Hello,

We build small assembly machines and need a compact air-driven slide table to move grippers and press tools. It must be stiff enough to carry the tool directly, with no separate guide beside it. We expect to take 4,000 a year. It is a mid-priced product: it has to feel precise, but it isn't a laboratory stage.

Stroke is 50 mm. Tools weigh up to 2 kg. With light ones, about 150 g, we run up to 500 mm/s; with the full 2 kg, 200 mm/s is enough. Air is filtered, 0.15 to 0.7 MPa, with proof at 1.05 MPa. We need a rated thrust of 113 N outwards at 0.5 MPa, and 60 N of useful force in both directions. Fully out, the front end must bear 92 N pressed across the stroke, with no play that can be felt. It cycles every few seconds, two shifts a day, in dry but dusty air.

Closed, and without air fittings, it may be 125 mm long, 55 mm wide and 33 mm from mounting face to tool face. Bare mass must stay under 550 g.

Our machine plates have three screws 39 mm apart: M5 from the plate's side, or M4 from the tool's side. Two 4 mm pins, also 39 mm apart, sit 20 mm beside the screw line. Tools use six M4 on 34 x 20 mm with two 4 mm pins 34 mm apart, or two M5 30 mm apart on the front end. Ports are M5 for 6 mm tube, with adjustable speed. A 4 mm round 24 V switch must report the closed position. Some users add their own stops: leave two M4, 10 mm apart, on each long side of the moving part, and two M3, 8 mm apart, on one side of the fixed part.

The maker is a precision machine shop. Its grinder can only dress straight-sided wheels, and each slide is assembled by hand.

Regards

The designer's answer:

**113 N under a 33 mm roof**

The height limit and the thrust fight each other, so I start there. 113 N at 0.5 MPa needs 226 mm² of piston. One bore would be 17 mm. With 2.5 mm from bore to mounting face and 3.5 mm to the guide face, the body is 23 mm high, and with 12 mm for table and guide the slide stands 35 mm. That is over the limit. Two 12 mm bores side by side give the same area in an 18 mm body, and the slide stands 30 mm. Two 6 mm rods leave 170 mm² for the return, which is 85 N.

The length adds up along a bore. The rod cover ends 19 mm behind the front face; bumper, magnet holder and piston take 19; the stroke takes 50; 3 stay free behind the piston; the rear cap takes 7.5 and its retaining ring 3.5. That makes a 102 mm body. A 2 mm gap and an 8 mm front plate bring the closed slide to 112 mm.

Both bores need air at both ends. Separate ports would double the fittings. Instead each M5 port continues as a 3 mm drilling, 30 mm deep, through the near bore and 1.5 mm into the far one. One port feeds both, with nothing to plug. At 500 mm/s the air moves at 113,000 mm³/s / 7.1 mm² = 16 m/s there, which is easy.

The body is 6063 aluminium from its own extrusion, which gives the outer shape and two switch grooves; 4,000 a year carries a die. The mounting and guide faces have 0.5 mm of stock and are skimmed parallel. The bores are honed to 12.03 mm, and hard anodising closes them to 12.00. The thinnest wall round the pressurised bores is about 1.8 mm, beside a dowel's pilot hole: 1.05 MPa x 6 / 1.8 = 3.5 MPa.

**Carrying the tool 50 mm out**

92 N at the middle of the front plate acts 82 mm from the guide's centre at full stroke, so the guide sees 7.6 N·m. The cheap answer is to let the rods guide the tool. But 0.05 mm of clearance in a 9.5 mm bush becomes about 0.2 mm each way at the plate, even with the piston steadying the rod's rear end, and 46 N on each rod bends it about 0.3 mm more. That can be felt. A bought size 12 miniature rail and carriage stands 13 mm high; with a 5 mm table and the body it makes 36 mm. Size 9 lands exactly on 33, with nothing left for tolerance.

So the table is itself the outer race. It is a channel 104 mm long and 39 wide with a 5 mm floor, running on 2.5 mm balls round a block screwed under the body. Table, guide and gap take 12 mm of height. The overlap decides the block's length. Between closed and open, 54 mm of table always covers the same place. End covers, scrapers and backing plates take 11.4 mm, and the front screw heads need 1.6. A 40 mm block leaves 1 mm between those heads and the front plate.

Table and block are 420 stainless, with raceways at 55 HRC. The table is investment cast, because milling the channel from bar would throw away over a third of it; then it is machined, its raceways are induction hardened, and raceways and tool strips are ground. The block is milled from flat bar, hardened and ground. Each raceway is a gothic arch of R1.33, touching the ball at 45 degrees, so two rows carry load in every direction. I estimate that 7 N·m puts 84 N and 2,400 MPa on the end balls, and 7.6 about 91 N and 2,470 MPa; this steel bears about 3,950. The grinder can't dress a curve, so each flank is ground as seven short tangents within 0.003 mm of the arc. If they act as separate flats, the pressure may be 3,500 MPa or more. That is the first thing to test.

The 72 balls run in two closed circuits, back through drilled holes and round moulded acetal turns. A nitrile scraper at each end wipes the raceways.

**Keeping the rods from fighting the guide**

Bores and raceways will never be perfectly parallel. With rods bolted rigidly to the plate, the closed slide has only about 11 mm of free rod, and each 0.05 mm of error that the bush's clearance doesn't take up would need about 3EI x 0.05 / L³, some 1.4 kN. So each rod holds the plate between a collar and a floating bushing, with 0.3 mm of float to each side and 0.15 mm of end play. The bushings sit in slots open toward the mounting face. They end 0.35 mm below the plate's front, so a tool still sits flat there. The plate is milled 6061. Rods, collars and bushings are turned from 303 stainless, and the rods are ground.

**Stopping**

I take the moving parts as 275 g. With 150 g at 500 mm/s the energy is 0.053 J; with 2 kg at 200 mm/s it is 0.046 J. I size the stops for 0.055 J. Going in, a 7 mm polyurethane button on the plate meets the body between the bores. Going out, a washer ahead of each piston, 9 mm across and 5 mm thick, meets its rod cover. I estimate that the washers give 0.78 mm at 0.7 MPa: 2 x (0.055 + 158 x 0.00078) / 0.00078 = 457 N, or 229 N for each retaining ring. The ring's groove, 0.3 mm deep, sees about 21 MPa. Washers 10 mm across and 2 mm thick would save 3 mm of bore, but they would give only 0.32 mm and press with 660 N. The rod covers give up those 3 mm and keep 9.5 mm of bearing, enough for rods that don't carry the tool. Meter-out controllers, bought with swivelling elbows, set the speed.

A bonded magnet on the switch-side piston works a bought reed switch through 2.8 mm of wall. The estimated field at the switch is 11 mT, and it closes at 2.5. The lead leaves the fixed body, so no cable or hose flexes with the stroke.

**Putting it together by hand**

Two dowels go into the body. The block, closed at its front, slides into the table; the balls are fed in, and the rear is closed. Table and guide then go onto the dowels as one, with three M4 screws from the mounting face. The pistons enter from the rear, the rod covers from the front, and retaining rings hold the closures. Plate, bushings, controllers and switch come last. The seals can be changed with the guide in place. The guide must come off as one unit, because nothing holds the balls once the block leaves the table.

**Against the brief**

- Stroke 50 mm: met.
- Size: met, at 112 x 47 x 30 mm. The controllers stand 36 mm out from the port side.
- Mass: met, about 490 g bare by estimate, 525 g with fittings and switch.
- Thrust: met, 113 N out by area.
- 60 N of useful force: 85 N is available coming in, so seals and scrapers may take 25. To be tested, as is running at 0.15 MPa.
- 2 kg, and both speeds: 0.053 and 0.046 J, against the 0.055 J that the washers are worked out for. Going in, it isn't shown yet: the button's squeeze, its force and the moment on the guide must be worked out before release. Both directions are to be tested. 500 mm/s with 2 kg is not allowed. The outward stop also pitches the guide. The air takes 158 N of the washers' 457 N, and 299 N slows the table. With a 2 kg tool whose centre is 20 mm from the ball rows, 299 N x 13 mm + 263 N x 20 mm is about 9 N·m for an instant, more than the 7.6 of the 92 N case. Tools that reach further out would need less pressure and speed, a limit that the brief doesn't set. So this stays open: the buyer must say where the centres of the 2 kg tools lie, and if that is beyond 20 mm, the washers must become softer or thicker. If the flanks do act as separate flats, this stop brings them to 3,500 x ∛(9 / 7) = 3,800 MPa, so close to the limit that the flank test must confirm it. With the 2 mm washers it would be 15 N·m and 4,500 MPa, more than the steel bears.
- 92 N at the front, play and life: to be tested, for the flank reason above. So is dust, which can also enter through the open holes in the table's floor. Play depends on grading the balls to each pair of raceways.
- Proof pressure: low stress by calculation; to be tested.
- Screw, pin, port and switch patterns: met. The M4 mounting bolts can all be reached only with the table closed or 39 mm out.
- User stops: met, with milled seats on both sides of the table and one on the body.
- Cost: not costed. I expect the ground raceways to dominate.

Two more questions are open. The tool threads go right through the 5 mm floor and the block runs 0.5 mm above it, so a longer screw will foul the guide; I have yet to ask the buyer whether any tool screw goes in deeper than 5 mm. And the closed position rests on a soft button, so it shifts with pressure, by an amount that I still have to calculate; users who need better add their own hard stop.

design.py (build123d, millimetres) builds the pieces and their assembly, and ends with product, the parts list, where each made piece names the folder of its shop programs. Its other words: bodies: what moves as one, the first standing still; joins: how the copies of a body hold; joints: a tree, each at 0 in the pose drawn; flexible: thin and springy; stops: copies that meet at the end of a range; cables: drawn only; order: each copy with the way it comes from, and how far; show: about six seconds of the product at work; stands: false if it is held, hung or bolted down; mounted: what a wall, door or bench holds; in_place: wound, tied or threaded where it sits; carries: the load of its use; yearly: how many are made in a year; spec: the ratings, loads, sizes and flows of such a product; drives: what moves each axis; tools: tool points with their payload. Part 1 of 2:

FILE: design.py
"""Twin-rod pneumatic slide table, bore 12, stroke 50, on a recirculating ball guide.

It lies on its table with the mounting face up. x = 0 is the body's front face; the ports are on +y.
"""

import math

from build123d import *


# ---- Main sizes
CLOSED_L, WIDTH, HEIGHT = 112, 39, 30
STROKE = 50
OUT = 44  # how far the table stands out
BORE, ROD_D, ROD_Y = 12, 6, 10.5
AXIS_Z, RACE_Z = 21.5, 8.5  # rod axes and ball rows, from the table's top
FIT = 0.05  # running and slip clearance, taken off the shaft
ANODISED_FIT = 0.1  # the same in the hard-anodised body
COAT_GROWTH = 0.03  # hard anodising closes a bore by this much, so it is cut that much larger
LEAD = 0.3  # lead-in chamfer
RAMP_ANGLE = 20  # lead-in for seals (ISO 3601-2) and balls
SIDES = (-1, 1)
PITCH = {2: 0.4, 2.5: 0.45, 3: 0.5, 4: 0.7, 5: 0.8}
CLEAR = {2: 2.2, 3: 3.4, 4: 4.5}
POINT_ANGLE = 140

# ---- Body; z is measured from the rod axes
BODY_L, BODY_H = 102, 18
PORT_Y, SWITCH_Y = 24, -23
MOUNT_Z = HEIGHT - AXIS_Z
DECK_Z = MOUNT_Z - BODY_H
DECK_BEVEL, LEDGE_W, LEDGE_H, EDGE_BEVEL, DIE_R = 2.5, 3, 1, 0.7, 0.4
SKIM = 0.5  # the extrusion's stock on the mounting face and the guide face
HONED_D = BORE + COAT_GROWTH
HUMP_R, VALLEY_W, VALLEY_H, VALLEY_FLOOR = 7.9, 8.6, 2, 6.4
GROOVE_D, GROOVE_MOUTH, GROOVE_Y, GROOVE_ZS = 4.2, 3.2, -20.8, (3.6, -3.6)  # round groove for 4 mm cylinder switches
MOUTH_D, FRONT_MOUTH_L, REAR_MOUTH_L = 13, 10.5, 5.5  # depths
RING_GROOVE_D, RING_GROOVE_W, RING_SEAT, RING_T = 13.6, 1.1, 3.5, 1  # DIN 472, bore 13
MOUNT_PITCH = 39
MOUNT_XS = [-17.5 - k * MOUNT_PITCH for k in range(3)]  # M5 x 0.8, or M4 bolts from the table's side
MOUNT_THREAD_L = 10
HEAD_BORE_D, MOUNT_BORE_L, GUIDE_BORE_L = 8, 5, 4.2  # counterbores for ISO 4762 M4
GUIDE_SCREW_XS = (-10, -30, -42.5)
PIN_D, PIN_SLOT_L, PIN_DEPTH, PIN_Y = 4, 5, 4, 20  # 4 H9 hole and slot for ISO 2338 pins
PORT_XS = (-24.5, -89)  # M5 x 0.8 ports: the front one retracts, the rear one extends
PORT_TAP = (4.5, 5.8)  # thread depth, drill depth
PASSAGE_D, PASSAGE_L = 3, 30  # through the near bore into the far one
BRACKET_X, BRACKET_W, BRACKET_DEPTH, BRACKET_ZS, BRACKET_TAP = -6.5, 9, 0.8, (-4.5, 3.5), (4.5, 5.5)  # M3 seat of the optional adjuster
DOWEL_D, DOWEL_L, DOWEL_DEPTH, DOWELS = 3, 6, 3.5, ((-24, 3.5), (-36, -3.5))
DOWEL_PILOT_D, DOWEL_PILOT_L, DOWEL_TIGHT, DOWEL_SLIP = 2.8, 4.1, 2.97, 3.02  # tight in the body, free in the block

# ---- Table; x is measured from its front end
PLATE_T, GAP = 8, 2  # GAP lies between plate and body when closed
TABLE_L, TABLE_H = CLOSED_L - PLATE_T, 11.5
CHANNEL_W, FLOOR_T, CHANNEL_R = 25, 5, 0.8
STRIP_Y, STRIP_W, STRIP_H = 10, 9, 0.3
TABLE_BEVEL = 1.5
TOOL_XS = [-9 - k * 34 for k in range(3)]  # M4 x 0.7 on 34 x 20
ACCESS_D = 9
ACCESS_XS = [x - GAP for x in MOUNT_XS]
SEAT_X, SEAT_W, SEAT_DEPTH, SEAT_PITCH, SEAT_TAP = -75.5, 22, 0.5, 10, (4, 5.1)  # M4 seats of the optional stop block
SCREW_Z = 5
DATUM_Z, DATUM_DEPTH = 5.5, 0.3  # V line on the reference side
PLATE_SCREW_Y, PLATE_SCREW_L, PLATE_SCREW_TAP = 15.5, 10, (6.5, 8)

# ---- Ball guide; z is measured from the ball rows
BALL_D, BALL_WAY_D, BALL_LEAD, TURN_R = 2.5, 2.8, 0.2, 2.25
ROW_BALLS, ROW_PITCH, TURN_ANGLES = 15, 2.6, (0, -68, 68)
GUIDE_GAP = 0.5
BLOCK_X, BLOCK_L, BLOCK_W = -26.3, 40, CHANNEL_W - 2 * GUIDE_GAP
BLOCK_LOW, BLOCK_HIGH = FLOOR_T + GUIDE_GAP - RACE_Z, AXIS_Z + DECK_Z - RACE_Z
RACE_Y = (CHANNEL_W - GUIDE_GAP) / 2
RETURN_Y = RACE_Y - 2 * TURN_R
# Gothic arches in four-point contact: the rated 7 N m puts 84 N and 2400 MPa on the end balls, where 55 HRC bears 3950.
ARCH_R, CONTACT_ANGLE = 1.33, 45
ARCH_SHIFT = (ARCH_R - BALL_D / 2) * math.cos(math.radians(CONTACT_ANGLE))  # of a flank's centre from the ball's, in y and in z
ROOT_W, TABLE_ROOT, BLOCK_ROOT = 1.1, 2, 1.6  # relief groove in the arch's root, and its floor from the ball's centre
CROWN, CROWN_L = 0.08, 3  # the block's raceways fall away at both ends, so that a ball takes its load gradually
COVER_T, COVER_R, COVER_PLAY, DRAFT = 4.5, 0.5, 0.1, 1
COVER_CORE = (2.8, 3.8, 3)
TONGUE_L, TONGUE_PLAY = 2.2, 0.15
RETURN_R, RETURN_H = 1.1, 4
COVER_HIGH, GATE_RELIEF_R = BLOCK_HIGH - GUIDE_GAP, 0.8  # room for the gate stubs of cover and return guides
SCRAPER_T, SCRAPER_BITE, BACKING_T = 0.8, 0.05, 0.5
BOSS_D, BOSS_H = 3.8, 0.7
SPIGOT_D, SPIGOT_L, SPIGOT_SEAT_D, SPIGOT_SEAT_L = 3.7, 0.8, 3.8, 1
COVER_SCREW_Y, COVER_SCREW_L, COVER_SCREW_TAP = 3.8, 10, (5, 6.2)

# ---- Front plate
PLATE_TOP, PLATE_R = 29.5, 3
WEB_T, NECK_SLOT, FLANGE_SLOT = 4, 8.6, 12
PLATE_BORE_D, PLATE_BORE_L = 6, 3.4
FACE_HOLE_Y, FACE_HOLE_Z = 15, 12.8  # M5 x 0.8 tool holes
BUTTON_Z, BUTTON_D, BUTTON_STEM, BUTTON_BARB, BUTTON_BARB_L = 19.5, 7, 3.5, 4.3, 2

# ---- Floating joints
COLLAR_AF, COLLAR_D, COLLAR_T = 10, 11, 3  # collar and flange: hexagons with turned corners
NECK_D, FLANGE_T, END_PLAY = 8, 3.5, 0.15
COLLAR_SOCKET, PILOT_D, PILOT_L = 1.5, 5, 1.5  # the collar sits on the rod's end face, and centres the bushing
ROD_TIP_D, ROD_TAP, ROD_SCREW_L = 5.4, (8, 9.5), 16  # the tip is smaller than the rod seal's free lip
BUSHING_L, BUSHING_SOCKET = WEB_T + END_PLAY + FLANGE_T, PILOT_L + 0.5
HEXAGON_TURNS = (0, 30)
CSK_D = 6.72  # ISO 10642 M3
FLATS_AF, FLATS_L, FLATS_BACK = 5, 4, 4.5

# ---- Pistons and closures
STUD_D, STUD_L, STUD_THREAD_L = 4, 12, 7.5
HOLDER_D, HOLDER_L, HOLDER_BORE = 11.6, 6.5, 4.1
MAGNET_D, MAGNET_BORE, MAGNET_T, MAGNET_PLAY = 11.4, 7, 4, 0.1
PISTON_D, PISTON_L, PISTON_SLOT = 11.9, 7.5, 1.5
SEAL_ROOT_D, SEAL_GROOVE_W, SEAL_Z = 8.4, 2, 4.2
BUMPER_D, BUMPER_BORE, BUMPER_T = 9, 5.7, 5  # stretched 4% over the rod; thick enough to spare the guide at the outward stop
SUPPORT_T, SUPPORT_BORE = 3, 6.2
ROD_COVER_L, ROD_SEAL_D, ROD_SEAL_POCKET = 12.5, 9, 3
ROD_COVER_X = -RING_SEAT - SUPPORT_T
ROD_BEARING_D = ROD_D + COAT_GROWTH
RING_PLAY = 0.1  # so that the rings still enter their grooves over the tallest stack
ROD_COVER_HEAD = FRONT_MOUTH_L + ROD_COVER_X - RING_PLAY
O_RING_BORE, O_RING_CORD, O_ROOT_D, O_GROOVE_W = 9.5, 1.5, 9.6, 2  # 20% squeeze
COVER_O_RING_Z, CAP_O_RING_Z = -9, 5
CAP_L, CAP_CORE_D, CAP_WALL = 7.5, 6.4, 2
CAP_FLANGE = REAR_MOUTH_L - RING_SEAT
ROD_L = STROKE + GAP - COLLAR_T + COLLAR_SOCKET - ROD_COVER_X + ROD_COVER_L + BUMPER_T  # from its shoulder to its tip

# ---- Speed controllers, switch and lead
GASKET_T, STEM_STUD, STEM_AF, STEM_L, STEM_D, STEM_TOP = 0.5, 3.5, 10, 18, 7, 29.5  # M5 stud, 4 long from its shoulder
STEM_CORNERS, STEM_BEVEL = 11.2, 0.8
ELBOW_D, ELBOW_W, ELBOW_REACH, TUBE_D, NEEDLE_D = 11, 9, 25.5, 6, 4
ELBOW_Z = STEM_L + ELBOW_W / 2
ELBOW_TILTS = (8, 50)
SWITCH_X, SWITCH_L, SWITCH_D, SWITCH_SCREW_X = -95, 38, 4, 34
LEAD_D, CORE_D, STRAND_D = 3.6, 1.4, 0.9
TIE_AT = (-165, 6, 22)

BASE = (Align.CENTER, Align.CENTER, Align.MIN)
HANG = (Align.CENTER, Align.CENTER, Align.MAX)


# ---- Features
def face_at(point, normal):
    return Plane(origin=point, z_dir=normal).location


def tap_drill(size):
    return round(size - PITCH[size], 2)


def point_length(d):
    return d / 2 / math.tan(math.radians(POINT_ANGLE / 2))


def ramp_length(large, small):
    """Length of a lead-in between two diameters."""
    return (large - small) / 2 / math.tan(math.radians(RAMP_ANGLE))


def turned(*profile):
    """A solid of revolution about z, from (diameter, z) corners."""
    with BuildPart(mode=Mode.PRIVATE) as part:
        with BuildSketch(Plane.XZ):
            with BuildLine():
                Polyline([(d / 2, z) for d, z in profile], close=True)
            make_face()
        revolve(axis=Axis.Z)
    return part.part


def drilled(d, depth):
    """Cutter for a blind hole that ends in the drill's point."""
    return turned((0, 0), (d, 0), (d, -depth), (0, -depth - point_length(d)))


def tapped(size, thread_depth, drill_depth):
    """Cutter for a blind tapped hole."""
    core = tap_drill(size)
    return turned((0, 0), (size, 0), (size, -thread_depth), (core, -thread_depth), (core, -drill_depth), (0, -drill_depth - point_length(core)))


def seat(d, depth, lead=LEAD):
    """Cutter for a flat-bottomed hole with a lead-in."""
    return turned((0, 0), (d + 2 * lead, 0), (d, -lead), (d, -depth), (0, -depth))


def countersink(d, lead=LEAD):
    """Cutter for the chamfer at a hole's mouth."""
    return turned((0, 0), (d + 2 * lead, 0), (0, -d / 2 - lead))


def block_flank():
    """(diameter, x) corners along a flank of the block's raceways: lead-in, crown, and the straight that carries."""
    d = 2 * ARCH_R
    mouth, crown = d + 2 * LEAD, d + 2 * CROWN
    half = [(d, BLOCK_L / 2 - CROWN_L), (crown, BLOCK_L / 2 - ramp_length(mouth, crown)), (mouth, BLOCK_L / 2)]
    return [(size, -x) for size, x in reversed(half)] + half


def table_flank():
    """The same for the table: straight, with a chamfer at each end for balls and scraper lips."""
    d = 2 * ARCH_R
    return [(d + 2 * LEAD, -TABLE_L), (d, LEAD - TABLE_L), (d, -LEAD), (d + 2 * LEAD, 0)]


def raceway(flank, root, way):
    """Cutter about a ball row for a gothic arch and its relief groove, which lies toward way * y."""
    start, end = flank[0][1], flank[-1][1]
    with BuildPart(mode=Mode.PRIVATE) as cutter:
        for s, mode in zip(SIDES, (Mode.ADD, Mode.INTERSECT)):
            with Locations(Plane(origin=(0, -way * ARCH_SHIFT, s * ARCH_SHIFT), x_dir=(0, -way, 0), z_dir=(1, 0, 0))):
                add(turned((0, start), *flank, (0, end)), mode=mode)
        with Locations(((start + end) / 2, way * root / 2, 0)):
            Box(end - start, root, ROOT_W)
    return cutter.part


def guide_section(inset, hole=CLEAR[2], high=BLOCK_HIGH):
    """Outline of what is screwed to the block's ends."""
    with BuildSketch(mode=Mode.PRIVATE) as section:
        with Locations((0, (BLOCK_LOW + high) / 2)):
            RectangleRounded(BLOCK_W - 2 * inset, high - BLOCK_LOW - 2 * (inset + COVER_PLAY), COVER_R)
        with Locations([(s * COVER_SCREW_Y, 0) for s in SIDES]):
            Circle(hole / 2, mode=Mode.SUBTRACT)
    return section.sketch


def tongue_section(play):
    """What reaches into the table's two arches, that far from their flanks."""
    with BuildSketch(mode=Mode.PRIVATE) as section:
        for s, mode in zip(SIDES, (Mode.ADD, Mode.INTERSECT)):
            with Locations((RACE_Y - ARCH_SHIFT, s * ARCH_SHIFT)):
                Circle(ARCH_R - play, mode=mode)
        mirror(about=Plane.YZ)
    return section.sketch


def lip_section(play):
    """What reaches on into their relief grooves."""
    with BuildSketch(mode=Mode.PRIVATE) as section:
        with PolarLocations(RACE_Y, 2):
            Rectangle(TABLE_ROOT - play, ROOT_W - 2 * play, align=(Align.MIN, Align.CENTER))
    return section.sketch


def body_section():
    """The extrusion's outline, with stock on its two datum faces."""
    top, bottom = MOUNT_Z + SKIM, DECK_Z - SKIM
    valley = (VALLEY_W + (VALLEY_W - VALLEY_FLOOR) * SKIM / VALLEY_H) / 2
    with BuildSketch(mode=Mode.PRIVATE) as section:
        Polygon(
            (SWITCH_Y + DECK_BEVEL + SKIM, bottom), (PORT_Y - LEDGE_W - SKIM, bottom), (PORT_Y - LEDGE_W + LEDGE_H, DECK_Z + LEDGE_H),
            (PORT_Y - EDGE_BEVEL, DECK_Z + LEDGE_H), (PORT_Y, DECK_Z + LEDGE_H + EDGE_BEVEL), (PORT_Y, top),
            (SWITCH_Y + EDGE_BEVEL + SKIM, top), (SWITCH_Y, MOUNT_Z - EDGE_BEVEL), (SWITCH_Y, DECK_Z + DECK_BEVEL), align=None)
        # Two valleys part the mounting face into three pads; the bores' walls rise in them
        with Locations([(s * ROD_Y, MOUNT_Z) for s in SIDES]):
            Polygon((-valley, SKIM), (-VALLEY_FLOOR / 2, -VALLEY_H), (VALLEY_FLOOR / 2, -VALLEY_H), (valley, SKIM), align=None, mode=Mode.SUBTRACT)
        with Locations([(s * ROD_Y, 0) for s in SIDES]):
            Circle(HUMP_R)
        # Switch grooves
        with Locations([(GROOVE_Y, z) for z in GROOVE_ZS]):
            Circle(GROOVE_D / 2, mode=Mode.SUBTRACT)
            Rectangle(GROOVE_D, GROOVE_MOUTH, align=(Align.MAX, Align.CENTER), mode=Mode.SUBTRACT)
        lips = [v for v in section.vertices() if abs(v.X - SWITCH_Y) < 0.01 and any(abs(v.Y - z) < GROOVE_D / 2 for z in GROOVE_ZS)]
        pads = [v for v in section.vertices() if v.Y > MOUNT_Z - VALLEY_H and v.X > GROOVE_Y]
        fillet(lips + pads, DIE_R)
    return section.sketch


def table_section(stock=0):
    """The channel as cast, with stock on its two strips."""
    with BuildSketch(mode=Mode.PRIVATE) as section:
        with Locations((0, STRIP_H)):
            Rectangle(WIDTH, TABLE_H - STRIP_H, align=(Align.CENTER, Align.MIN))
        chamfer(section.vertices(), TABLE_BEVEL)
        with Locations([(s * STRIP_Y, -stock) for s in SIDES]):
            Rectangle(STRIP_W, STRIP_H + stock, align=(Align.CENTER, Align.MIN))
        with Locations((0, FLOOR_T)):
            RectangleRounded(CHANNEL_W, TABLE_H, CHANNEL_R, align=(Align.CENTER, Align.MIN), mode=Mode.SUBTRACT)
    return section.sketch


def plate_outline():
    with BuildSketch(mode=Mode.PRIVATE) as outline:
        with Locations((0, STRIP_H)):
            Rectangle(WIDTH, PLATE_TOP - STRIP_H, align=(Align.CENTER, Align.MIN))
        chamfer(outline.vertices().group_by(Axis.Y)[0], TABLE_BEVEL)
        fillet(outline.vertices().group_by(Axis.Y)[-1], PLATE_R)
    return outline.sketch


# ---- Made pieces
def make_body():
    def mouth(depth):
        groove = RING_SEAT - RING_GROOVE_W
        return turned(
            (0, 0), (MOUTH_D + 2 * LEAD, 0), (MOUTH_D, -LEAD), (MOUTH_D, -groove), (RING_GROOVE_D, -groove), (RING_GROOVE_D, -RING_SEAT),
            (MOUTH_D, -RING_SEAT), (MOUTH_D, -depth), (0, -depth - ramp_length(MOUTH_D, 0)))

    with BuildPart() as body:
        with BuildSketch(Plane.YZ):
            add(body_section())
            # Mounting face and guide face are milled flat and parallel
            with Locations((0, DECK_Z)):
                Rectangle(2 * (PORT_Y - SWITCH_Y), BODY_H, align=(Align.CENTER, Align.MIN), mode=Mode.INTERSECT)
            with Locations([(s * ROD_Y, 0) for s in SIDES]):
                Circle(HONED_D / 2, mode=Mode.SUBTRACT)
        extrude(amount=BODY_L, dir=(-1, 0, 0))
        # Bore mouths: ring groove, and a cone that leads the seals in and stops cover or cap
        with Locations([face_at((0, s * ROD_Y, 0), (1, 0, 0)) for s in SIDES]):
            add(mouth(FRONT_MOUTH_L), mode=Mode.SUBTRACT)
        with Locations([face_at((-BODY_L, s * ROD_Y, 0), (-1, 0, 0)) for s in SIDES]):
            add(mouth(REAR_MOUTH_L), mode=Mode.SUBTRACT)
        # Mounting face
        with Locations([(x, 0, MOUNT_Z) for x in MOUNT_XS]):
            CounterBoreHole(tap_drill(5) / 2, 5 / 2, MOUNT_THREAD_L)
            add(countersink(5), mode=Mode.SUBTRACT)
        with Locations([(x, 0, MOUNT_Z) for x in GUIDE_SCREW_XS]):
            CounterBoreHole(CLEAR[4] / 2, HEAD_BORE_D / 2, GUIDE_BORE_L)
        with BuildSketch(Plane.XY.offset(MOUNT_Z)):
            with Locations((MOUNT_XS[0], PIN_Y)):
                Circle(PIN_D / 2)
            with Locations((MOUNT_XS[1], PIN_Y)):
                SlotOverall(PIN_SLOT_L, PIN_D)
        extrude(amount=-PIN_DEPTH, mode=Mode.SUBTRACT)
        chamfer(body.edges(Select.LAST).group_by(Axis.Z)[-1], LEAD)
        # Guide face
        with Locations([face_at((x, 0, DECK_Z), (0, 0, -1)) for x in MOUNT_XS]):
            Hole(HEAD_BORE_D / 2, MOUNT_BORE_L)
        with Locations([face_at((x, y, DECK_Z), (0, 0, -1)) for x, y in DOWELS]):
            add(drilled(DOWEL_PILOT_D, DOWEL_PILOT_L), mode=Mode.SUBTRACT)
            add(seat(DOWEL_TIGHT, DOWEL_DEPTH), mode=Mode.SUBTRACT)
        # Port side
        with Locations([face_at((x, PORT_Y, 0), (0, 1, 0)) for x in PORT_XS]):
            add(tapped(5, *PORT_TAP), mode=Mode.SUBTRACT)
            Hole(PASSAGE_D / 2, PASSAGE_L)
        with Locations((BRACKET_X, PORT_Y, 0)):
            Box(BRACKET_W, 2 * BRACKET_DEPTH, 2 * BODY_H, mode=Mode.SUBTRACT)
        with Locations([face_at((BRACKET_X, PORT_Y - BRACKET_DEPTH, z), (0, 1, 0)) for z in BRACKET_ZS]):
            add(tapped(3, *BRACKET_TAP), mode=Mode.SUBTRACT)
            add(countersink(3), mode=Mode.SUBTRACT)
    return body.part


def make_table():
    with BuildPart() as table:
        with BuildSketch(Plane.YZ):
            add(table_section())
            with Locations((-WIDTH / 2, DATUM_Z)):
                RegularPolygon(DATUM_DEPTH, 4, mode=Mode.SUBTRACT)
        extrude(amount=TABLE_L, dir=(-1, 0, 0))
        for s in SIDES:
            with Locations((0, s * RACE_Y, RACE_Z)):
                add(raceway(table_flank(), TABLE_ROOT, s), mode=Mode.SUBTRACT)
        # Tool holes, locating hole and slot, and access to the mounting bolts
        with BuildSketch():
            with Locations([(x, s * STRIP_Y) for x in TOOL_XS for s in SIDES]):
                Circle(4 / 2)
            with Locations((TOOL_XS[0], 0)):
                Circle(PIN_D / 2)
            with Locations((TOOL_XS[1], 0)):
                SlotOverall(PIN_SLOT_L, PIN_D)
            with Locations([(x, 0) for x in ACCESS_XS]):
                Circle(ACCESS_D / 2)
        extrude(amount=FLOOR_T, mode=Mode.SUBTRACT)
        with Locations([face_at((x, s * STRIP_Y, 0), (0, 0, -1)) for x in TOOL_XS for s in SIDES]):
            add(countersink(4), mode=Mode.SUBTRACT)
        # Stop block seats
        with Locations([(SEAT_X, s * WIDTH / 2, 0) for s in SIDES]):
            Box(SEAT_W, 2 * SEAT_DEPTH, TABLE_H, align=BASE, mode=Mode.SUBTRACT)
        with Locations([face_at((SEAT_X + k * SEAT_PITCH / 2, s * (WIDTH / 2 - SEAT_DEPTH), SCREW_Z), (0, s, 0)) for s in SIDES for k in SIDES]):
            add(tapped(4, *SEAT_TAP), mode=Mode.SUBTRACT)
            add(countersink(4), mode=Mode.SUBTRACT)
        # Front plate screws
        with Locations([face_at((0, s * PLATE_SCREW_Y, SCREW_Z), (1, 0, 0)) for s in SIDES]):
            add(tapped(3, *PLATE_SCREW_TAP), mode=Mode.SUBTRACT)
    return table.part


def make_front_plate():
    with BuildPart() as plate:
        with BuildSketch(Plane.YZ):
            add(plate_outline())
        extrude(amount=PLATE_T)
        chamfer(plate.faces().filter_by(Axis.X).edges(), LEAD)
        # Stepped slots for the floating bushings
        for width, floor in ((NECK_SLOT, 0), (FLANGE_SLOT, WEB_T)):
            with BuildSketch(Plane.YZ.offset(floor)):
                with Locations([(s * ROD_Y, HEIGHT) for s in SIDES]):
                    SlotCenterToCenter(2 * MOUNT_Z, width, rotation=90)
            extrude(amount=PLATE_T, mode=Mode.SUBTRACT)
        with Locations(Plane.YZ.offset(PLATE_T)):
            with Locations([(s * PLATE_SCREW_Y, SCREW_Z) for s in SIDES]):
                CounterBoreHole(CLEAR[3] / 2, PLATE_BORE_D / 2, PLATE_BORE_L)
            with Locations([(s * FACE_HOLE_Y, FACE_HOLE_Z) for s in SIDES]):
                CounterSinkHole(5 / 2, 5 / 2 + LEAD, counter_sink_angle=90)
            with Locations((0, BUTTON_Z)):
                CounterBoreHole(BUTTON_STEM / 2, PLATE_BORE_D / 2, PLATE_T - WEB_T)
        with Locations(face_at((0, 0, BUTTON_Z), (-1, 0, 0))):
            add(seat(BUTTON_STEM, WEB_T), mode=Mode.SUBTRACT)
    return plate.part


def make_guide_block():
    with BuildPart() as block:
        with BuildSketch(Plane.YZ) as section:
            with Locations((0, BLOCK_LOW)):
                Rectangle(BLOCK_W, BLOCK_HIGH - BLOCK_LOW, align=(Align.CENTER, Align.MIN))
            chamfer(section.vertices(), LEAD)
            with Locations([(s * RETURN_Y, 0) for s in SIDES]):
                Circle(BALL_WAY_D / 2, mode=Mode.SUBTRACT)
        extrude(amount=BLOCK_L / 2, both=True)
        for s in SIDES:
            with Locations((0, s * RACE_Y, 0)):
                add(raceway(block_flank(), BLOCK_ROOT, -s), mode=Mode.SUBTRACT)
        with Locations([(x - BLOCK_X, 0, BLOCK_HIGH) for x in GUIDE_SCREW_XS]):
            Hole(4 / 2)
        with Locations((MOUNT_XS[0] - BLOCK_X, 0, BLOCK_HIGH)):
            Hole(HEAD_BORE_D / 2)
        with Locations([(x - BLOCK_X, y, BLOCK_HIGH) for x, y in DOWELS]):
            add(seat(DOWEL_SLIP, BLOCK_HIGH - BLOCK_LOW), mode=Mode.SUBTRACT)
        with Locations([face_at((end * BLOCK_L / 2, s * COVER_SCREW_Y, 0), (end, 0, 0)) for end in SIDES for s in SIDES]):
            add(tapped(2, *COVER_SCREW_TAP), mode=Mode.SUBTRACT)
            add(seat(SPIGOT_SEAT_D, SPIGOT_SEAT_L, BALL_LEAD), mode=Mode.SUBTRACT)
        # Lead-ins take up the step between a cover's turn and its return hole
        with Locations([face_at((end * BLOCK_L / 2, s * RETURN_Y, 0), (end, 0, 0)) for end in SIDES for s in SIDES]):
            add(countersink(BALL_WAY_D, BALL_LEAD), mode=Mode.SUBTRACT)
    return block.part


def make_guide_cover():
    with BuildPart() as cover:
        with BuildSketch(Plane.YZ.offset(COVER_T)):
            add(guide_section(0, high=COVER_HIGH))
        extrude(amount=-COVER_T, taper=DRAFT)
        # Tongues fill the table's raceways. Their lips run on to the block in the relief grooves, under the balls, and scoop them out
        with BuildSketch(Plane.YZ.offset(COVER_T)):
            add(tongue_section(TONGUE_PLAY))
        extrude(amount=-TONGUE_L)
        with BuildSketch(Plane.YZ.offset(COVER_T)):
            add(lip_section(TONGUE_PLAY))
        extrude(amount=-COVER_T, taper=DRAFT / 2)
        # Spigots centre the turns on the raceways and return holes
        with BuildSketch(Plane.YZ):
            with Locations([(s * COVER_SCREW_Y, 0) for s in SIDES]):
                Circle(SPIGOT_D / 2)
                Circle(CLEAR[2] / 2 + COVER_T * math.tan(math.radians(DRAFT)), mode=Mode.SUBTRACT)
        extrude(amount=-SPIGOT_L)
        # Bosses take the screws' load past the scraper, and limit its squeeze to 12%
        with BuildSketch(Plane.YZ.offset(COVER_T)):
            with Locations([(s * COVER_SCREW_Y, 0) for s in SIDES]):
                Circle(BOSS_D / 2)
                Circle(CLEAR[2] / 2, mode=Mode.SUBTRACT)
        extrude(amount=BOSS_H)
        # Turns, and the seats of the return guides
        with Locations([(0, s * (RACE_Y - TURN_R), 0) for s in SIDES]):
            add(turn_pocket(), mode=Mode.SUBTRACT)
        with BuildSketch(Plane.YZ):
            RectangleRounded(*COVER_CORE[:2], 0.6)
        extrude(amount=COVER_CORE[2], taper=DRAFT, mode=Mode.SUBTRACT)
    return cover.part


def turn_pocket():
    with BuildPart(mode=Mode.PRIVATE) as pocket:
        with BuildSketch(Plane.YZ):
            SlotCenterToCenter(2 * TURN_R, BALL_WAY_D)
            Rectangle(2 * (RETURN_R + COVER_PLAY), RETURN_H + 2 * COVER_PLAY)
            Rectangle(2 * GATE_RELIEF_R, 2 * BLOCK_HIGH)  # clears the return guide's gate stub, either way up
            split(bisect_by=Plane.YZ, keep=Keep.BOTTOM)
        revolve(axis=Axis.Z, revolution_arc=180)
    return pocket.part


def make_return_guide():
    with BuildPart() as guide:
        with BuildSketch(Plane.YZ):
            Rectangle(RETURN_R, RETURN_H, align=(Align.MAX, Align.CENTER))
            with Locations((-TURN_R, 0)):
                Circle(BALL_WAY_D / 2, mode=Mode.SUBTRACT)
        revolve(axis=Axis.Z, revolution_arc=180)
    return guide.part


def make_scraper():
    with BuildPart() as scraper:
        with BuildSketch(Plane.YZ):
            add(guide_section(0, BOSS_D))
            # Lips wipe the raceways
            add(tongue_section(-SCRAPER_BITE))
            add(lip_section(FIT))
        extrude(amount=SCRAPER_T)
    return scraper.part


def make_scraper_plate():
    with BuildPart() as plate:
        with BuildSketch(Plane.YZ):
            add(guide_section(COVER_PLAY))
        extrude(amount=BACKING_T)
    return plate.part


def make_rod():
    shaft = ROD_D - FIT
    with BuildPart() as rod:
        add(turned((0, 0), (shaft, 0), (shaft, ROD_L - ramp_length(shaft, ROD_TIP_D)), (ROD_TIP_D, ROD_L), (0, ROD_L)))
        Cylinder(STUD_D / 2, STUD_L, align=HANG)
        chamfer(rod.edges().sort_by(Axis.Z)[0], 2 * LEAD)
        with Locations((0, 0, ROD_L)):
            add(tapped(3, *ROD_TAP), mode=Mode.SUBTRACT)
        # Spanner flats
        with Locations([(0, s * (FLATS_AF + ROD_D) / 2, ROD_L - FLATS_BACK) for s in SIDES]):
            Box(ROD_D, ROD_D, FLATS_L, mode=Mode.SUBTRACT)
    return rod.part


def ring_groove(root, width, z):
    """Cutter for a seal's groove."""
    return turned((root, z - width / 2), (MOUTH_D, z - width / 2), (MOUTH_D, z + width / 2), (root, z + width / 2))


def make_piston():
    with BuildPart() as piston:
        Cylinder(PISTON_D / 2, PISTON_L, align=BASE)
        chamfer(piston.edges().filter_by(GeomType.CIRCLE), LEAD)
        add(ring_groove(SEAL_ROOT_D, SEAL_GROOVE_W, SEAL_Z), mode=Mode.SUBTRACT)
        Hole(STUD_D / 2)
        # Driver slot: it is screwed on with thread locker, which also seals the thread
        Box(BORE, PISTON_SLOT, PISTON_SLOT, align=BASE, mode=Mode.SUBTRACT)
    return piston.part


def make_magnet_holder():
    with BuildPart() as holder:
        Cylinder(HOLDER_D / 2, HOLDER_L - MAGNET_T - MAGNET_PLAY, align=HANG)
        Cylinder((MAGNET_BORE - MAGNET_PLAY) / 2, HOLDER_L, align=HANG)
        ends = holder.edges().sort_by(Axis.Z)
        chamfer([ends[0], ends[-1]], LEAD)
        add(seat(HOLDER_BORE, HOLDER_L), mode=Mode.SUBTRACT)
    return holder.part


def make_rod_cover():
    head, spigot = MOUTH_D - ANODISED_FIT, BORE - ANODISED_FIT
    with BuildPart() as cover:
        Cylinder(head / 2, ROD_COVER_HEAD, align=HANG)
        with Locations((0, 0, -ROD_COVER_HEAD)):
            Cone(spigot / 2, head / 2, ramp_length(head, spigot), align=HANG)
        Cylinder(spigot / 2, ROD_COVER_L, align=HANG)
        ends = cover.edges().sort_by(Axis.Z)
        chamfer([ends[0], ends[-1]], LEAD)
        add(ring_groove(O_ROOT_D, O_GROOVE_W, COVER_O_RING_Z), mode=Mode.SUBTRACT)
        Hole(ROD_BEARING_D / 2)
        add(seat(ROD_SEAL_D, ROD_SEAL_POCKET), mode=Mode.SUBTRACT)
        with Locations(face_at((0, 0, -ROD_COVER_L), (0, 0, -1))):
            add(seat(ROD_BEARING_D, 1), mode=Mode.SUBTRACT)
    return cover.part


def make_seal_support():
    with BuildPart() as support:
        Cylinder((MOUTH_D - ANODISED_FIT) / 2, SUPPORT_T, align=BASE)
        chamfer(support.edges().filter_by(GeomType.CIRCLE), LEAD)
        with Locations((0, 0, SUPPORT_T)):
            add(seat(SUPPORT_BORE, SUPPORT_T), mode=Mode.SUBTRACT)
    return support.part


def hexagon_bar(length):
    with BuildPart(mode=Mode.PRIVATE) as bar:
        with BuildSketch():
            RegularPolygon(COLLAR_AF / 2, 6, major_radius=False)
        extrude(amount=length)
    return bar.part


def make_rod_collar():
    with BuildPart() as collar:
        Cylinder(COLLAR_D / 2, COLLAR_T, align=BASE)
        chamfer(collar.edges().filter_by(GeomType.CIRCLE), LEAD)
        Cylinder((PILOT_D - FIT) / 2, COLLAR_T + PILOT_L, align=BASE)
        chamfer(collar.edges().sort_by(Axis.Z)[-1], LEAD)
        add(hexagon_bar(COLLAR_T + PILOT_L), mode=Mode.INTERSECT)
        Hole(CLEAR[3] / 2)
        with Locations(face_at((0, 0, 0), (0, 0, -1))):
            add(seat(ROD_D, COLLAR_SOCKET), mode=Mode.SUBTRACT)
    return collar.part


def make_floating_bushing():
    with BuildPart() as bushing:
        Cylinder(NECK_D / 2, BUSHING_L, align=BASE)
        with Locations((0, 0, BUSHING_L)):
            Cylinder(COLLAR_D / 2, FLANGE_T, align=HANG)
        ends = bushing.edges().sort_by(Axis.Z)
        chamfer([ends[0], ends[-1]], LEAD)
        add(hexagon_bar(BUSHING_L), mode=Mode.INTERSECT)
        with Locations((0, 0, BUSHING_L)):
            CounterSinkHole(CLEAR[3] / 2, CSK_D / 2, counter_sink_angle=90)
        with Locations(face_at((0, 0, 0), (0, 0, -1))):
            add(seat(PILOT_D, BUSHING_SOCKET), mode=Mode.SUBTRACT)
    return bushing.part


def make_rear_cap():
    flange, spigot = MOUTH_D - 2 * COVER_PLAY, BORE - 2 * COVER_PLAY
    with BuildPart() as cap:
        Cylinder(flange / 2, CAP_FLANGE, align=BASE)
        with Locations((0, 0, CAP_FLANGE)):
            Cone(flange / 2, spigot / 2, ramp_length(flange, spigot), align=BASE)
        Cylinder(spigot / 2, CAP_L, align=BASE)
        chamfer(cap.edges().sort_by(Axis.Z)[-1], LEAD)
        add(ring_groove(O_ROOT_D, O_GROOVE_W, CAP_O_RING_Z), mode=Mode.SUBTRACT)
        with BuildSketch():
            Circle(CAP_CORE_D / 2)
        extrude(amount=CAP_L - CAP_WALL, taper=2 * DRAFT, mode=Mode.SUBTRACT)
        fillet(cap.edges().filter_by(GeomType.CIRCLE).sort_by(SortBy.RADIUS)[0], CAP_WALL / 2)
    return cap.part


def make_rod_bumper():
    with BuildPart() as bumper:
        Cylinder(BUMPER_D / 2, BUMPER_T, align=BASE)
        fillet(bumper.edges().sort_by(Axis.Z)[-1], 0.5)
        Hole(BUMPER_BORE / 2)
    return bumper.part


def make_end_bumper():
    with BuildPart() as bumper:
        Cylinder(BUTTON_D / 2, GAP, align=HANG)
        fillet(bumper.edges().sort_by(Axis.Z)[0], 0.5)
        Cylinder(BUTTON_STEM / 2, WEB_T, align=BASE)
        with Locations((0, 0, WEB_T)):
            Cone(BUTTON_BARB / 2, BUTTON_STEM / 2 - LEAD, BUTTON_BARB_L, align=BASE)
    return bumper.part


# ---- Bought pieces
def make_cap_screw(d, length, head_d, key):
    with BuildPart() as screw:
        Cylinder(head_d / 2, d, align=BASE)
        Cylinder(d / 2, length, align=HANG)
        ends = screw.edges().sort_by(Axis.Z)
        chamfer([ends[0], ends[-1]], d / 10)
        with BuildSketch(Plane.XY.offset(d)):
            RegularPolygon(key / 2, 6, major_radius=False)
        extrude(amount=-0.55 * d, mode=Mode.SUBTRACT)
    return screw.part


def make_rod_screw():
    with BuildPart() as screw:
        Cone(3 / 2, CSK_D / 2, (CSK_D - 3) / 2, align=HANG)
        Cylinder(3 / 2, ROD_SCREW_L, align=HANG)
        chamfer(screw.edges().sort_by(Axis.Z)[0], LEAD)
        with BuildSketch():
            RegularPolygon(1, 6, major_radius=False)
        extrude(amount=-1.3, mode=Mode.SUBTRACT)
    return screw.part


def make_cover_screw():
    with BuildPart() as screw:
        Cylinder(2, 1.6, align=BASE)
        fillet(screw.edges().sort_by(Axis.Z)[-1], 0.8)
        Cylinder(1, COVER_SCREW_L, align=HANG)
        with BuildSketch(Plane.XY.offset(1.6)):
            Rectangle(2, 0.5)
            Rectangle(0.5, 2)
        extrude(amount=-0.9, mode=Mode.SUBTRACT)
    return screw.part


def make_switch_screw():
    with BuildPart() as screw:
        Cylinder(2.5 / 2, 4, align=HANG)
        chamfer(screw.edges().sort_by(Axis.Z)[0], LEAD)
        with BuildSketch():
            RegularPolygon(0.65, 6, major_radius=False)
        extrude(amount=-1.5, mode=Mode.SUBTRACT)
    return screw.part


def make_dowel():
    with BuildPart() as dowel:
        Cylinder(DOWEL_D / 2, DOWEL_L, align=BASE)
        chamfer(dowel.edges().filter_by(GeomType.CIRCLE), LEAD)
    return dowel.part


def make_ball():
    with BuildPart() as ball:
        Sphere(BALL_D / 2)
    return ball.part


def make_magnet():
    with BuildPart() as magnet:
        Cylinder(MAGNET_D / 2, MAGNET_T, align=BASE)
        Hole(MAGNET_BORE / 2)
    return magnet.part


def make_o_ring():
    with BuildPart() as ring:
        Torus((O_RING_BORE + O_RING_CORD) / 2, O_RING_CORD / 2)
    return ring.part


def make_piston_seal():
    """Double-acting oval ring, at its free height."""
    with BuildPart() as seal:
        with BuildSketch(Plane.XZ):
            with Locations((SEAL_ROOT_D / 2 + 1, 0)):
                SlotOverall(2.1, 1.5)
        revolve(axis=Axis.Z)
    return seal.part


def make_rod_seal():
    """U-cup with its lips toward the pressure, at their free size."""
    return turned((6.1, 0), (8.9, 0), (9.4, -2.2), (8.9, -2.6), (8.1, -2.6), (7.7, -1.2), (7.3, -1.2), (6.9, -2.6), (6.1, -2.6), (5.6, -2.2))


def make_retaining_ring():
    with BuildPart() as ring:
        with BuildSketch():
            Circle(RING_GROOVE_D / 2)
            with Locations((0.3, 0)):
                Circle(5.3, mode=Mode.SUBTRACT)
            Polygon((0, 0), (8, -3), (8, 3), align=None, mode=Mode.SUBTRACT)
            with PolarLocations(5.1, 2, -24, 96):
                Circle(1.3)
                Circle(0.6, mode=Mode.SUBTRACT)
        extrude(amount=RING_T)
    return ring.part


def make_port_gasket():
    with BuildPart() as gasket:
        Cylinder(4, GASKET_T + 0.1, align=BASE)  # free thickness
        Hole(5 / 2)
    return gasket.part


def make_controller_stem():
    with BuildPart() as stem:
        with BuildSketch(Plane.XY.offset(GASKET_T)):
            RegularPolygon(STEM_AF / 2, 6, major_radius=False, rotation=15)
        extrude(amount=STEM_L - GASKET_T)
        add(turned(
            (0, 0), (STEM_CORNERS - 2, 0), (STEM_CORNERS, 1), (STEM_CORNERS, STEM_L - STEM_BEVEL), (STEM_CORNERS - 2 * STEM_BEVEL, STEM_L), (0, STEM_L)), mode=Mode.INTERSECT)
        with Locations((0, 0, GASKET_T)):
            Cylinder(5 / 2, STEM_STUD + GASKET_T, align=HANG)
            Cylinder(STEM_D / 2, STEM_TOP - GASKET_T, align=BASE)
        with BuildSketch(Plane.XY.offset(STEM_TOP)):
            RegularPolygon(4, 6, major_radius=False, rotation=15)
        extrude(amount=STEM_L + ELBOW_W - STEM_TOP)
        # Air way and the needle's bore
        Hole(1.25)
        with Locations((0, 0, ELBOW_Z)):
            Cylinder(1.25, STEM_D, rotation=(90, 0, 0), mode=Mode.SUBTRACT)
        with Locations((0, 0, STEM_TOP)):
            Hole(NEEDLE_D / 2, ELBOW_W)
    return stem.part


def make_controller_elbow():
    with BuildPart() as elbow:
        # Swivel ring, push-in barrel and release button
        Cylinder(ELBOW_D / 2 - 0.3, ELBOW_W)
        with Locations(Rot(90, 0, 0)):
            add(turned(
                (0, 0), (ELBOW_W - 0.4, 0), (ELBOW_W - 0.4, 5.6), (ELBOW_D, 7), (ELBOW_D, ELBOW_REACH - 3.4), (ELBOW_D - 0.8, ELBOW_REACH - 3), (8, ELBOW_REACH - 3),
                (8, ELBOW_REACH - 1.8), (ELBOW_D, ELBOW_REACH - 1.8), (ELBOW_D, ELBOW_REACH - 0.5), (ELBOW_D - 1, ELBOW_REACH), (0, ELBOW_REACH)))
        with Locations(face_at((0, -ELBOW_REACH, 0), (0, -1, 0))):
            add(seat(TUBE_D, 16), mode=Mode.SUBTRACT)
            Hole(1.5, ELBOW_REACH)
        Hole(STEM_D / 2)
        Cylinder(STEM_D / 2 + 0.9, 4, mode=Mode.SUBTRACT)  # air gallery
    return elbow.part


def make_controller_needle():
    with BuildPart() as needle:
        add(turned((0, -6), (1, -6), (NEEDLE_D, -NEEDLE_D), (NEEDLE_D, 3), (0, 3)))
        # Knurled lock nut and knob
        for d, z, length in ((7, 0, 1.5), (5, 2.5, 4)):
            with BuildSketch(Plane.XY.offset(z)):
                Circle(d / 2)
                with PolarLocations(d / 2, 18):
                    Circle(0.25, mode=Mode.SUBTRACT)
            extrude(amount=length)
    return needle.part


def make_switch():
    with BuildPart() as switch:
        with BuildSketch(Plane.YZ):
            Circle(SWITCH_D / 2)
            Rectangle(GROOVE_D / 2, GROOVE_MOUTH - 0.2, align=(Align.MAX, Align.CENTER))
        extrude(amount=SWITCH_L)
        with Locations(face_at((SWITCH_SCREW_X, -GROOVE_D / 2, 0), (0, -1, 0))):
            Hole(2.5 / 2)
        # Lamp window, and the step before the screw lug
        with Locations((SWITCH_L / 2 - 2, -GROOVE_D / 2, 0)):
            Box(3, 0.8, 1.6, mode=Mode.SUBTRACT)
        with Locations((SWITCH_SCREW_X - 4, -GROOVE_D / 2, 0)):
            Box(0.8, 1, SWITCH_D, mode=Mode.SUBTRACT)
    return switch.part


def make_cable_tie():
    with BuildPart() as tie:
        with BuildSketch(Plane.XZ):
            Circle(5)
            Circle(4, mode=Mode.SUBTRACT)
        extrude(amount=1.8, both=True)
        with Locations((6.5, 0, 0)):
            Box(4, 5.5, 5)
    return tie.part


# ---- Places
def on_rod(x, side, way=1):
    """On a bore's axis, with the piece's z toward the front (or the rear)."""
    return Location((x, side * ROD_Y, AXIS_Z), (0, 90 * way, 0))


def on_port(x, height=0, tilt=0):
    return Location((x, PORT_Y + height, AXIS_Z), (0, tilt, 0)) * Rot(-90, 0, 0)

PLATE_X = GAP + OUT
ROD_X = PLATE_X - COLLAR_T + COLLAR_SOCKET - ROD_L
PISTON_X = ROD_X - HOLDER_L - PISTON_L
CAP_X = RING_SEAT - BODY_L
SWITCH_AT = (SWITCH_X, GROOVE_Y - (GROOVE_D - SWITCH_D) / 2, AXIS_Z + GROOVE_ZS[0])  # its screw jacks it against the groove's lips
BLOCK_ENDS = [Location((BLOCK_X + BLOCK_L / 2, 0, RACE_Z)), Location((BLOCK_X - BLOCK_L / 2, 0, RACE_Z), (0, 0, 180))]
TURNS = [end * Pos(0, s * (RACE_Y - TURN_R), 0) for end in BLOCK_ENDS for s in SIDES]
ROW_XS = [BLOCK_X + (k - ROW_BALLS // 2) * ROW_PITCH for k in range(ROW_BALLS)]

if __name__ == "__main__":
    ball, o_ring, ring, rod, piston = make_ball(), make_o_ring(), make_retaining_ring(), make_rod(), make_piston()
    cover, return_guide, scraper, backing = make_guide_cover(), make_return_guide(), make_scraper(), make_scraper_plate()
    stem, elbow, needle = make_controller_stem(), make_controller_elbow(), make_controller_needle()
    guide_screw, plate_screw, cover_screw = make_cap_screw(4, 20, 7, 3), make_cap_screw(3, PLATE_SCREW_L, 5.5, 2.5), make_cover_screw()
    assembly = Compound(children=[
        Location((0, 0, AXIS_Z)) * make_body(),  # Body-1
        Location((BLOCK_X, 0, RACE_Z)) * make_guide_block(),  # Guide block-1
        *[Location((x, y, AXIS_Z + DECK_Z + DOWEL_DEPTH - DOWEL_L)) * make_dowel() for x, y in DOWELS],  # Dowel
        *[Location((x, 0, HEIGHT - GUIDE_BORE_L)) * guide_screw for x in GUIDE_SCREW_XS],  # Guide screw
        *[end * cover for end in BLOCK_ENDS],  # Guide cover
        *[turn * return_guide for turn in TURNS],  # Return guide
        *[end * Pos(COVER_T, 0, 0) * scraper for end in BLOCK_ENDS],  # Scraper
        *[end * Pos(COVER_T + BOSS_H, 0, 0) * backing for end in BLOCK_ENDS],  # Scraper plate
        *[end * Location((COVER_T + BOSS_H + BACKING_T, s * COVER_SCREW_Y, 0), (0, 90, 0)) * cover_screw for end in BLOCK_ENDS for s in SIDES],  # Cover screw
        *[turn * Rot(0, 0, angle) * Pos(TURN_R, 0, 0) * ball for turn in TURNS for angle in TURN_ANGLES],  # Ball
        *[Location((x, s * y, RACE_Z)) * ball for y in (RETURN_Y, RACE_Y) for s in SIDES for x in ROW_XS],  # Ball
        *[on_rod(ROD_COVER_X, s) * make_rod_cover() for s in SIDES],  # Rod cover
        *[on_rod(ROD_COVER_X, s) * make_rod_seal() for s in SIDES],  # Rod seal
        *[on_rod(-RING_SEAT, s, -1) * make_seal_support() for s in SIDES],  # Seal support
        *[on_rod(CAP_X, s) * make_rear_cap() for s in SIDES],  # Rear cap
        *[on_rod(x, s) * o_ring for x in (ROD_COVER_X + COVER_O_RING_Z, CAP_X + CAP_O_RING_Z) for s in SIDES],  # O-ring
        *[on_rod(x, s) * ring for x in (-RING_SEAT, CAP_X - RING_T) for s in SIDES],  # Retaining ring
        *[on_port(x) * make_port_gasket() for x in PORT_XS],  # Port gasket
        *[on_port(x) * stem for x in PORT_XS],  # Controller stem
        *[on_port(x, ELBOW_Z, tilt) * elbow for x, tilt in zip(PORT_XS, ELBOW_TILTS)],  # Controller elbow
        *[on_port(x, STEM_TOP) * needle for x in PORT_XS],  # Controller needle
        Location(SWITCH_AT) * make_switch(),  # Reed switch-1
        Location(SWITCH_AT) * Location((SWITCH_SCREW_X, -SWITCH_D / 2, 0), (90, 0, 0)) * make_switch_screw(),  # Switch screw-1
        Location(TIE_AT) * make_cable_tie(),  # Cable tie-1
        Location((PLATE_X, 0, 0)) * make_table(),  # Table-1
        Location((PLATE_X, 0, 0)) * make_front_plate(),  # Front plate-1
        *[Location((PLATE_X + PLATE_T - PLATE_BORE_L, s * PLATE_SCREW_Y, SCREW_Z), (0, 90, 0)) * plate_screw for s in SIDES],  # Plate screw
        Location((PLATE_X, 0, BUTTON_Z), (0, 90, 0)) * make_end_bumper(),  # End bumper-1
        *[on_rod(ROD_X, s) * rod for s in SIDES],  # Rod
        *[on_rod(ROD_X, s) * make_rod_bumper() for s in SIDES],  # Rod bumper
        *[on_rod(ROD_X, s) * make_magnet_holder() for s in SIDES],  # Magnet holder
        on_rod(ROD_X - HOLDER_L, -1) * make_magnet(),  # Magnet-1
        *[on_rod(PISTON_X, s) * piston for s in SIDES],  # Piston
        *[on_rod(PISTON_X + SEAL_Z, s) * make_piston_seal() for s in SIDES],  # Piston seal
        *[on_rod(PLATE_X - COLLAR_T, s) * Rot(0, 0, turn) * make_rod_collar() for s, turn in zip(SIDES, HEXAGON_TURNS)],  # Rod collar
        *[on_rod(PLATE_X, s) * Rot(0, 0, turn) * make_floating_bushing() for s, turn in zip(SIDES, HEXAGON_TURNS)],  # Floating bushing
        *[on_rod(PLATE_X + BUSHING_L, s) * make_rod_screw() for s in SIDES],  # Rod screw
    ])


# ---- Order of assembly
FRONT, REAR, PORT_SIDE, SWITCH_SIDE, ABOVE, BELOW = [1, 0, 0], [-1, 0, 0], [0, 1, 0], [0, -1, 0], [0, 0, 1], [0, 0, -1]


def copies(name, count=2, first=1):
    return [f"{name}-{k}" for k in range(first, first + count)]


def put(names, way, travel=20):
    return {"put": [names] if isinstance(names, str) else names, "from": way, "travel": travel}


def group(name, first, *steps):
    return {"group": name, "steps": [{"put": [first]}, *steps]}


def ball_row(k):
    return copies("Ball", ROW_BALLS, len(TURNS) * len(TURN_ANGLES) + k * ROW_BALLS + 1)


def filled_cover(n, way):
    """Greased balls and the return guides are laid into the cover's turns."""
    count = 2 * len(TURN_ANGLES)
    balls = [put(name, way) for name in copies("Ball", count, (n - 1) * count + 1)]
    return group(f"cover {n}", f"Guide cover-{n}", *balls, put(copies("Return guide", 2, 2 * n - 1), way))


def close_guide(n, way):
    return [put(f"@cover {n}", way), put(f"Scraper-{n}", way), put(f"Scraper plate-{n}", way), put(copies("Cover screw", 2, 2 * n - 1), way)]


def fill_bore(n):
    return [
        group(f"piston {n}", f"Rod-{n}", put(f"Rod bumper-{n}", REAR), put(f"Magnet holder-{n}", REAR), *([put("Magnet-1", REAR)] if n == 1 else []),
              put(f"Piston-{n}", REAR), put(f"Piston seal-{n}", REAR)),
        put(f"@piston {n}", REAR, 170),
        group(f"gland {n}", f"Rod cover-{n}", put(f"O-ring-{n}", REAR), put(f"Rod seal-{n}", FRONT)),
        put(f"@gland {n}", FRONT, 80), put(f"Seal support-{n}", FRONT, 70), put(f"Retaining ring-{n}", FRONT, 70),
        group(f"cap {n}", f"Rear cap-{n}", put(f"O-ring-{n + 2}", FRONT)),
        put(f"@cap {n}", REAR), put(f"Retaining ring-{n + 2}", REAR),
    ]


# ---- Switch lead: two turns through the tie, then the bare cores
def cable(d, finish, points):
    ways = [[q - p for p, q in zip(points[max(k - 1, 0)], points[min(k + 1, len(points) - 1)])] for k in range(len(points))]
    return {"d": d, "finish": finish, "through": [["body", list(p), way] for p, way in zip(points, ways)]}


LEAD_END = (-183, 53, 23)
LEAD_WAY = [
    SWITCH_AT, (-BODY_L - 1, *SWITCH_AT[1:]), (-BODY_L - 8, *SWITCH_AT[1:]), (-123, -23, 25), (-139, -22, 24), (-156, -12, 22), (-163, 6, 21),
    (-158, 19, 22), (-144, 14, 23), (-131, -5, 27), (-125, -21, 30), (-129, -32, 31), (-141, -31, 31), (-157, -15, 28), (-165, 6, 24),
    (-156, 17, 26), (-142, 12, 27), (-134, -3, 22), (-132, -17, 19), (-139, -28, 18), (-152, -22, 18), (-163, -9, 19), (-167, 6, 21),
    (-173, 21, 20), (-181, 37, 21), LEAD_END]
BLUE_WAY = [LEAD_END, (-185, 65, 26), (-190, 75, 29), (-191, 77, 29.5)]  # the last span of each core is stripped
BROWN_WAY = [LEAD_END, (-187, 66, 25), (-193, 79, 28.5), (-194.5, 82, 29.5)]

CONTROLLER = "elbow speed controller, meter-out, M5 x 0.8, 6 mm tube, 1 MPa"


def thread(male, d, start, end):
    return {"male": male, "d": d, "pitch": PITCH[d], "from": start, "to": end}


def made(folder, material, finish, **more):
    return {"folder": folder, "material": material, "finish": finish, **more}


def thrust(mpa):
    return round(2 * math.pi / 4 * BORE**2 * mpa)


def tube_mouth(k):
    return list((on_port(PORT_XS[k], ELBOW_Z, ELBOW_TILTS[k]) * Pos(0, 2 - ELBOW_REACH, 0)).position)


product = {
    "name": "Twin-rod pneumatic slide table, bore 12, stroke 50",
    "yearly": 4000,
    "pieces": {
        "Body": made("body", "aluminium 6063-T6", "anodised aluminium"),
        "Table": made("table", "stainless steel 420", "stainless steel"),
        "Guide block": made("guide_block", "stainless steel 420", "stainless steel"),
        "Front plate": made("front_plate", "aluminium 6061-T6", "anodised aluminium"),
        "Guide cover": made("guide_cover", "acetal (POM)", "black plastic"),
        "Return guide": made("return_guide", "acetal (POM)", "black plastic"),
        "Scraper": made("scraper", "rubber NBR", "black rubber"),
        "Scraper plate": made("scraper_plate", "stainless steel 304", "stainless steel"),
        "Rod": made("rod", "stainless steel 303", "polished stainless steel", threads=[thread(True, STUD_D, [0, 0, -STUD_L], [0, 0, STUD_THREAD_L - STUD_L])]),
        "Piston": made("piston", "aluminium 6061-T6", "aluminium", threads=[thread(False, STUD_D, [0, 0, 0], [0, 0, PISTON_L])]),
        "Magnet holder": made("magnet_holder", "aluminium 6061-T6", "aluminium"),
        "Rod cover": made("rod_cover", "aluminium 6061-T6", "anodised aluminium"),
        "Seal support": made("seal_support", "brass C360", "nickel"),
        "Rear cap": made("rear_cap", "acetal (POM)", "black plastic"),
        "Rod bumper": made("rod_bumper", "TPU", "#b5ad5c plastic"),
        "End bumper": made("end_bumper", "TPU", "#b5ad5c plastic"),
        "Rod collar": made("rod_collar", "stainless steel 303", "stainless steel"),
        "Floating bushing": made("floating_bushing", "stainless steel 303", "stainless steel"),
        "Ball": {"bought": "BALL 2.5", "finish": "stainless steel"},  # graded to the ground raceways, which sets the guide's play
        "Dowel": {"bought": "ISO2338 3x6"},
        "Guide screw": {"bought": "ISO4762 M4x20", "finish": "zinc steel"},
        "Plate screw": {"bought": "ISO4762 M3x10", "finish": "zinc steel"},
        "Rod screw": {"bought": "ISO10642 M3x16", "finish": "stainless steel"},
        "Cover screw": {"bought": "ISO7045 M2x10", "finish": "stainless steel"},
        "Switch screw": {"bought": "ISO4026 M2.5x4", "finish": "zinc steel"},
        "O-ring": {"bought": "ORING 9.5x1.5", "material": "rubber NBR"},
        "Piston seal": {"bought": "pneumatic piston seal 12 x 8.4 x 1.5, NBR", "material": "rubber NBR", "finish": "black rubber", "grams": 0.1},
        "Rod seal": {"bought": "pneumatic U-cup rod seal 6 x 9 x 2.6, NBR", "material": "rubber NBR", "finish": "black rubber", "grams": 0.1},
        "Retaining ring": {"bought": "DIN 472 internal retaining ring 13 x 1", "material": "spring steel", "finish": "blackened steel", "grams": 0.4, "flexible": True},
        "Magnet": {"bought": "plastic-bonded NdFeB ring magnet 11.4 x 7 x 4, Br 0.5 T, axial", "material": "bonded NdFeB", "finish": "dark grey plastic", "grams": 1.3},  # matched to the switch, so that it closes once a pass
        "Port gasket": {"bought": "M5 port gasket 8 x 5 x 0.6, NBR on a steel core", "material": "rubber NBR", "finish": "black rubber", "grams": 0.1},
        "Controller stem": {"bought": CONTROLLER, "material": "brass", "finish": "nickel", "grams": 13,
                            "threads": [thread(True, 5, [0, 0, GASKET_T], [0, 0, -STEM_STUD]), thread(False, NEEDLE_D, [0, 0, STEM_TOP], [0, 0, STEM_TOP - 5])]},
        "Controller elbow": {"bought": CONTROLLER, "material": "PBT", "finish": "#c9c9c2 plastic", "grams": 2},
        "Controller needle": {"bought": CONTROLLER, "material": "brass", "finish": "nickel", "grams": 1.5, "threads": [thread(True, NEEDLE_D, [0, 0, 0], [0, 0, -NEEDLE_D])]},
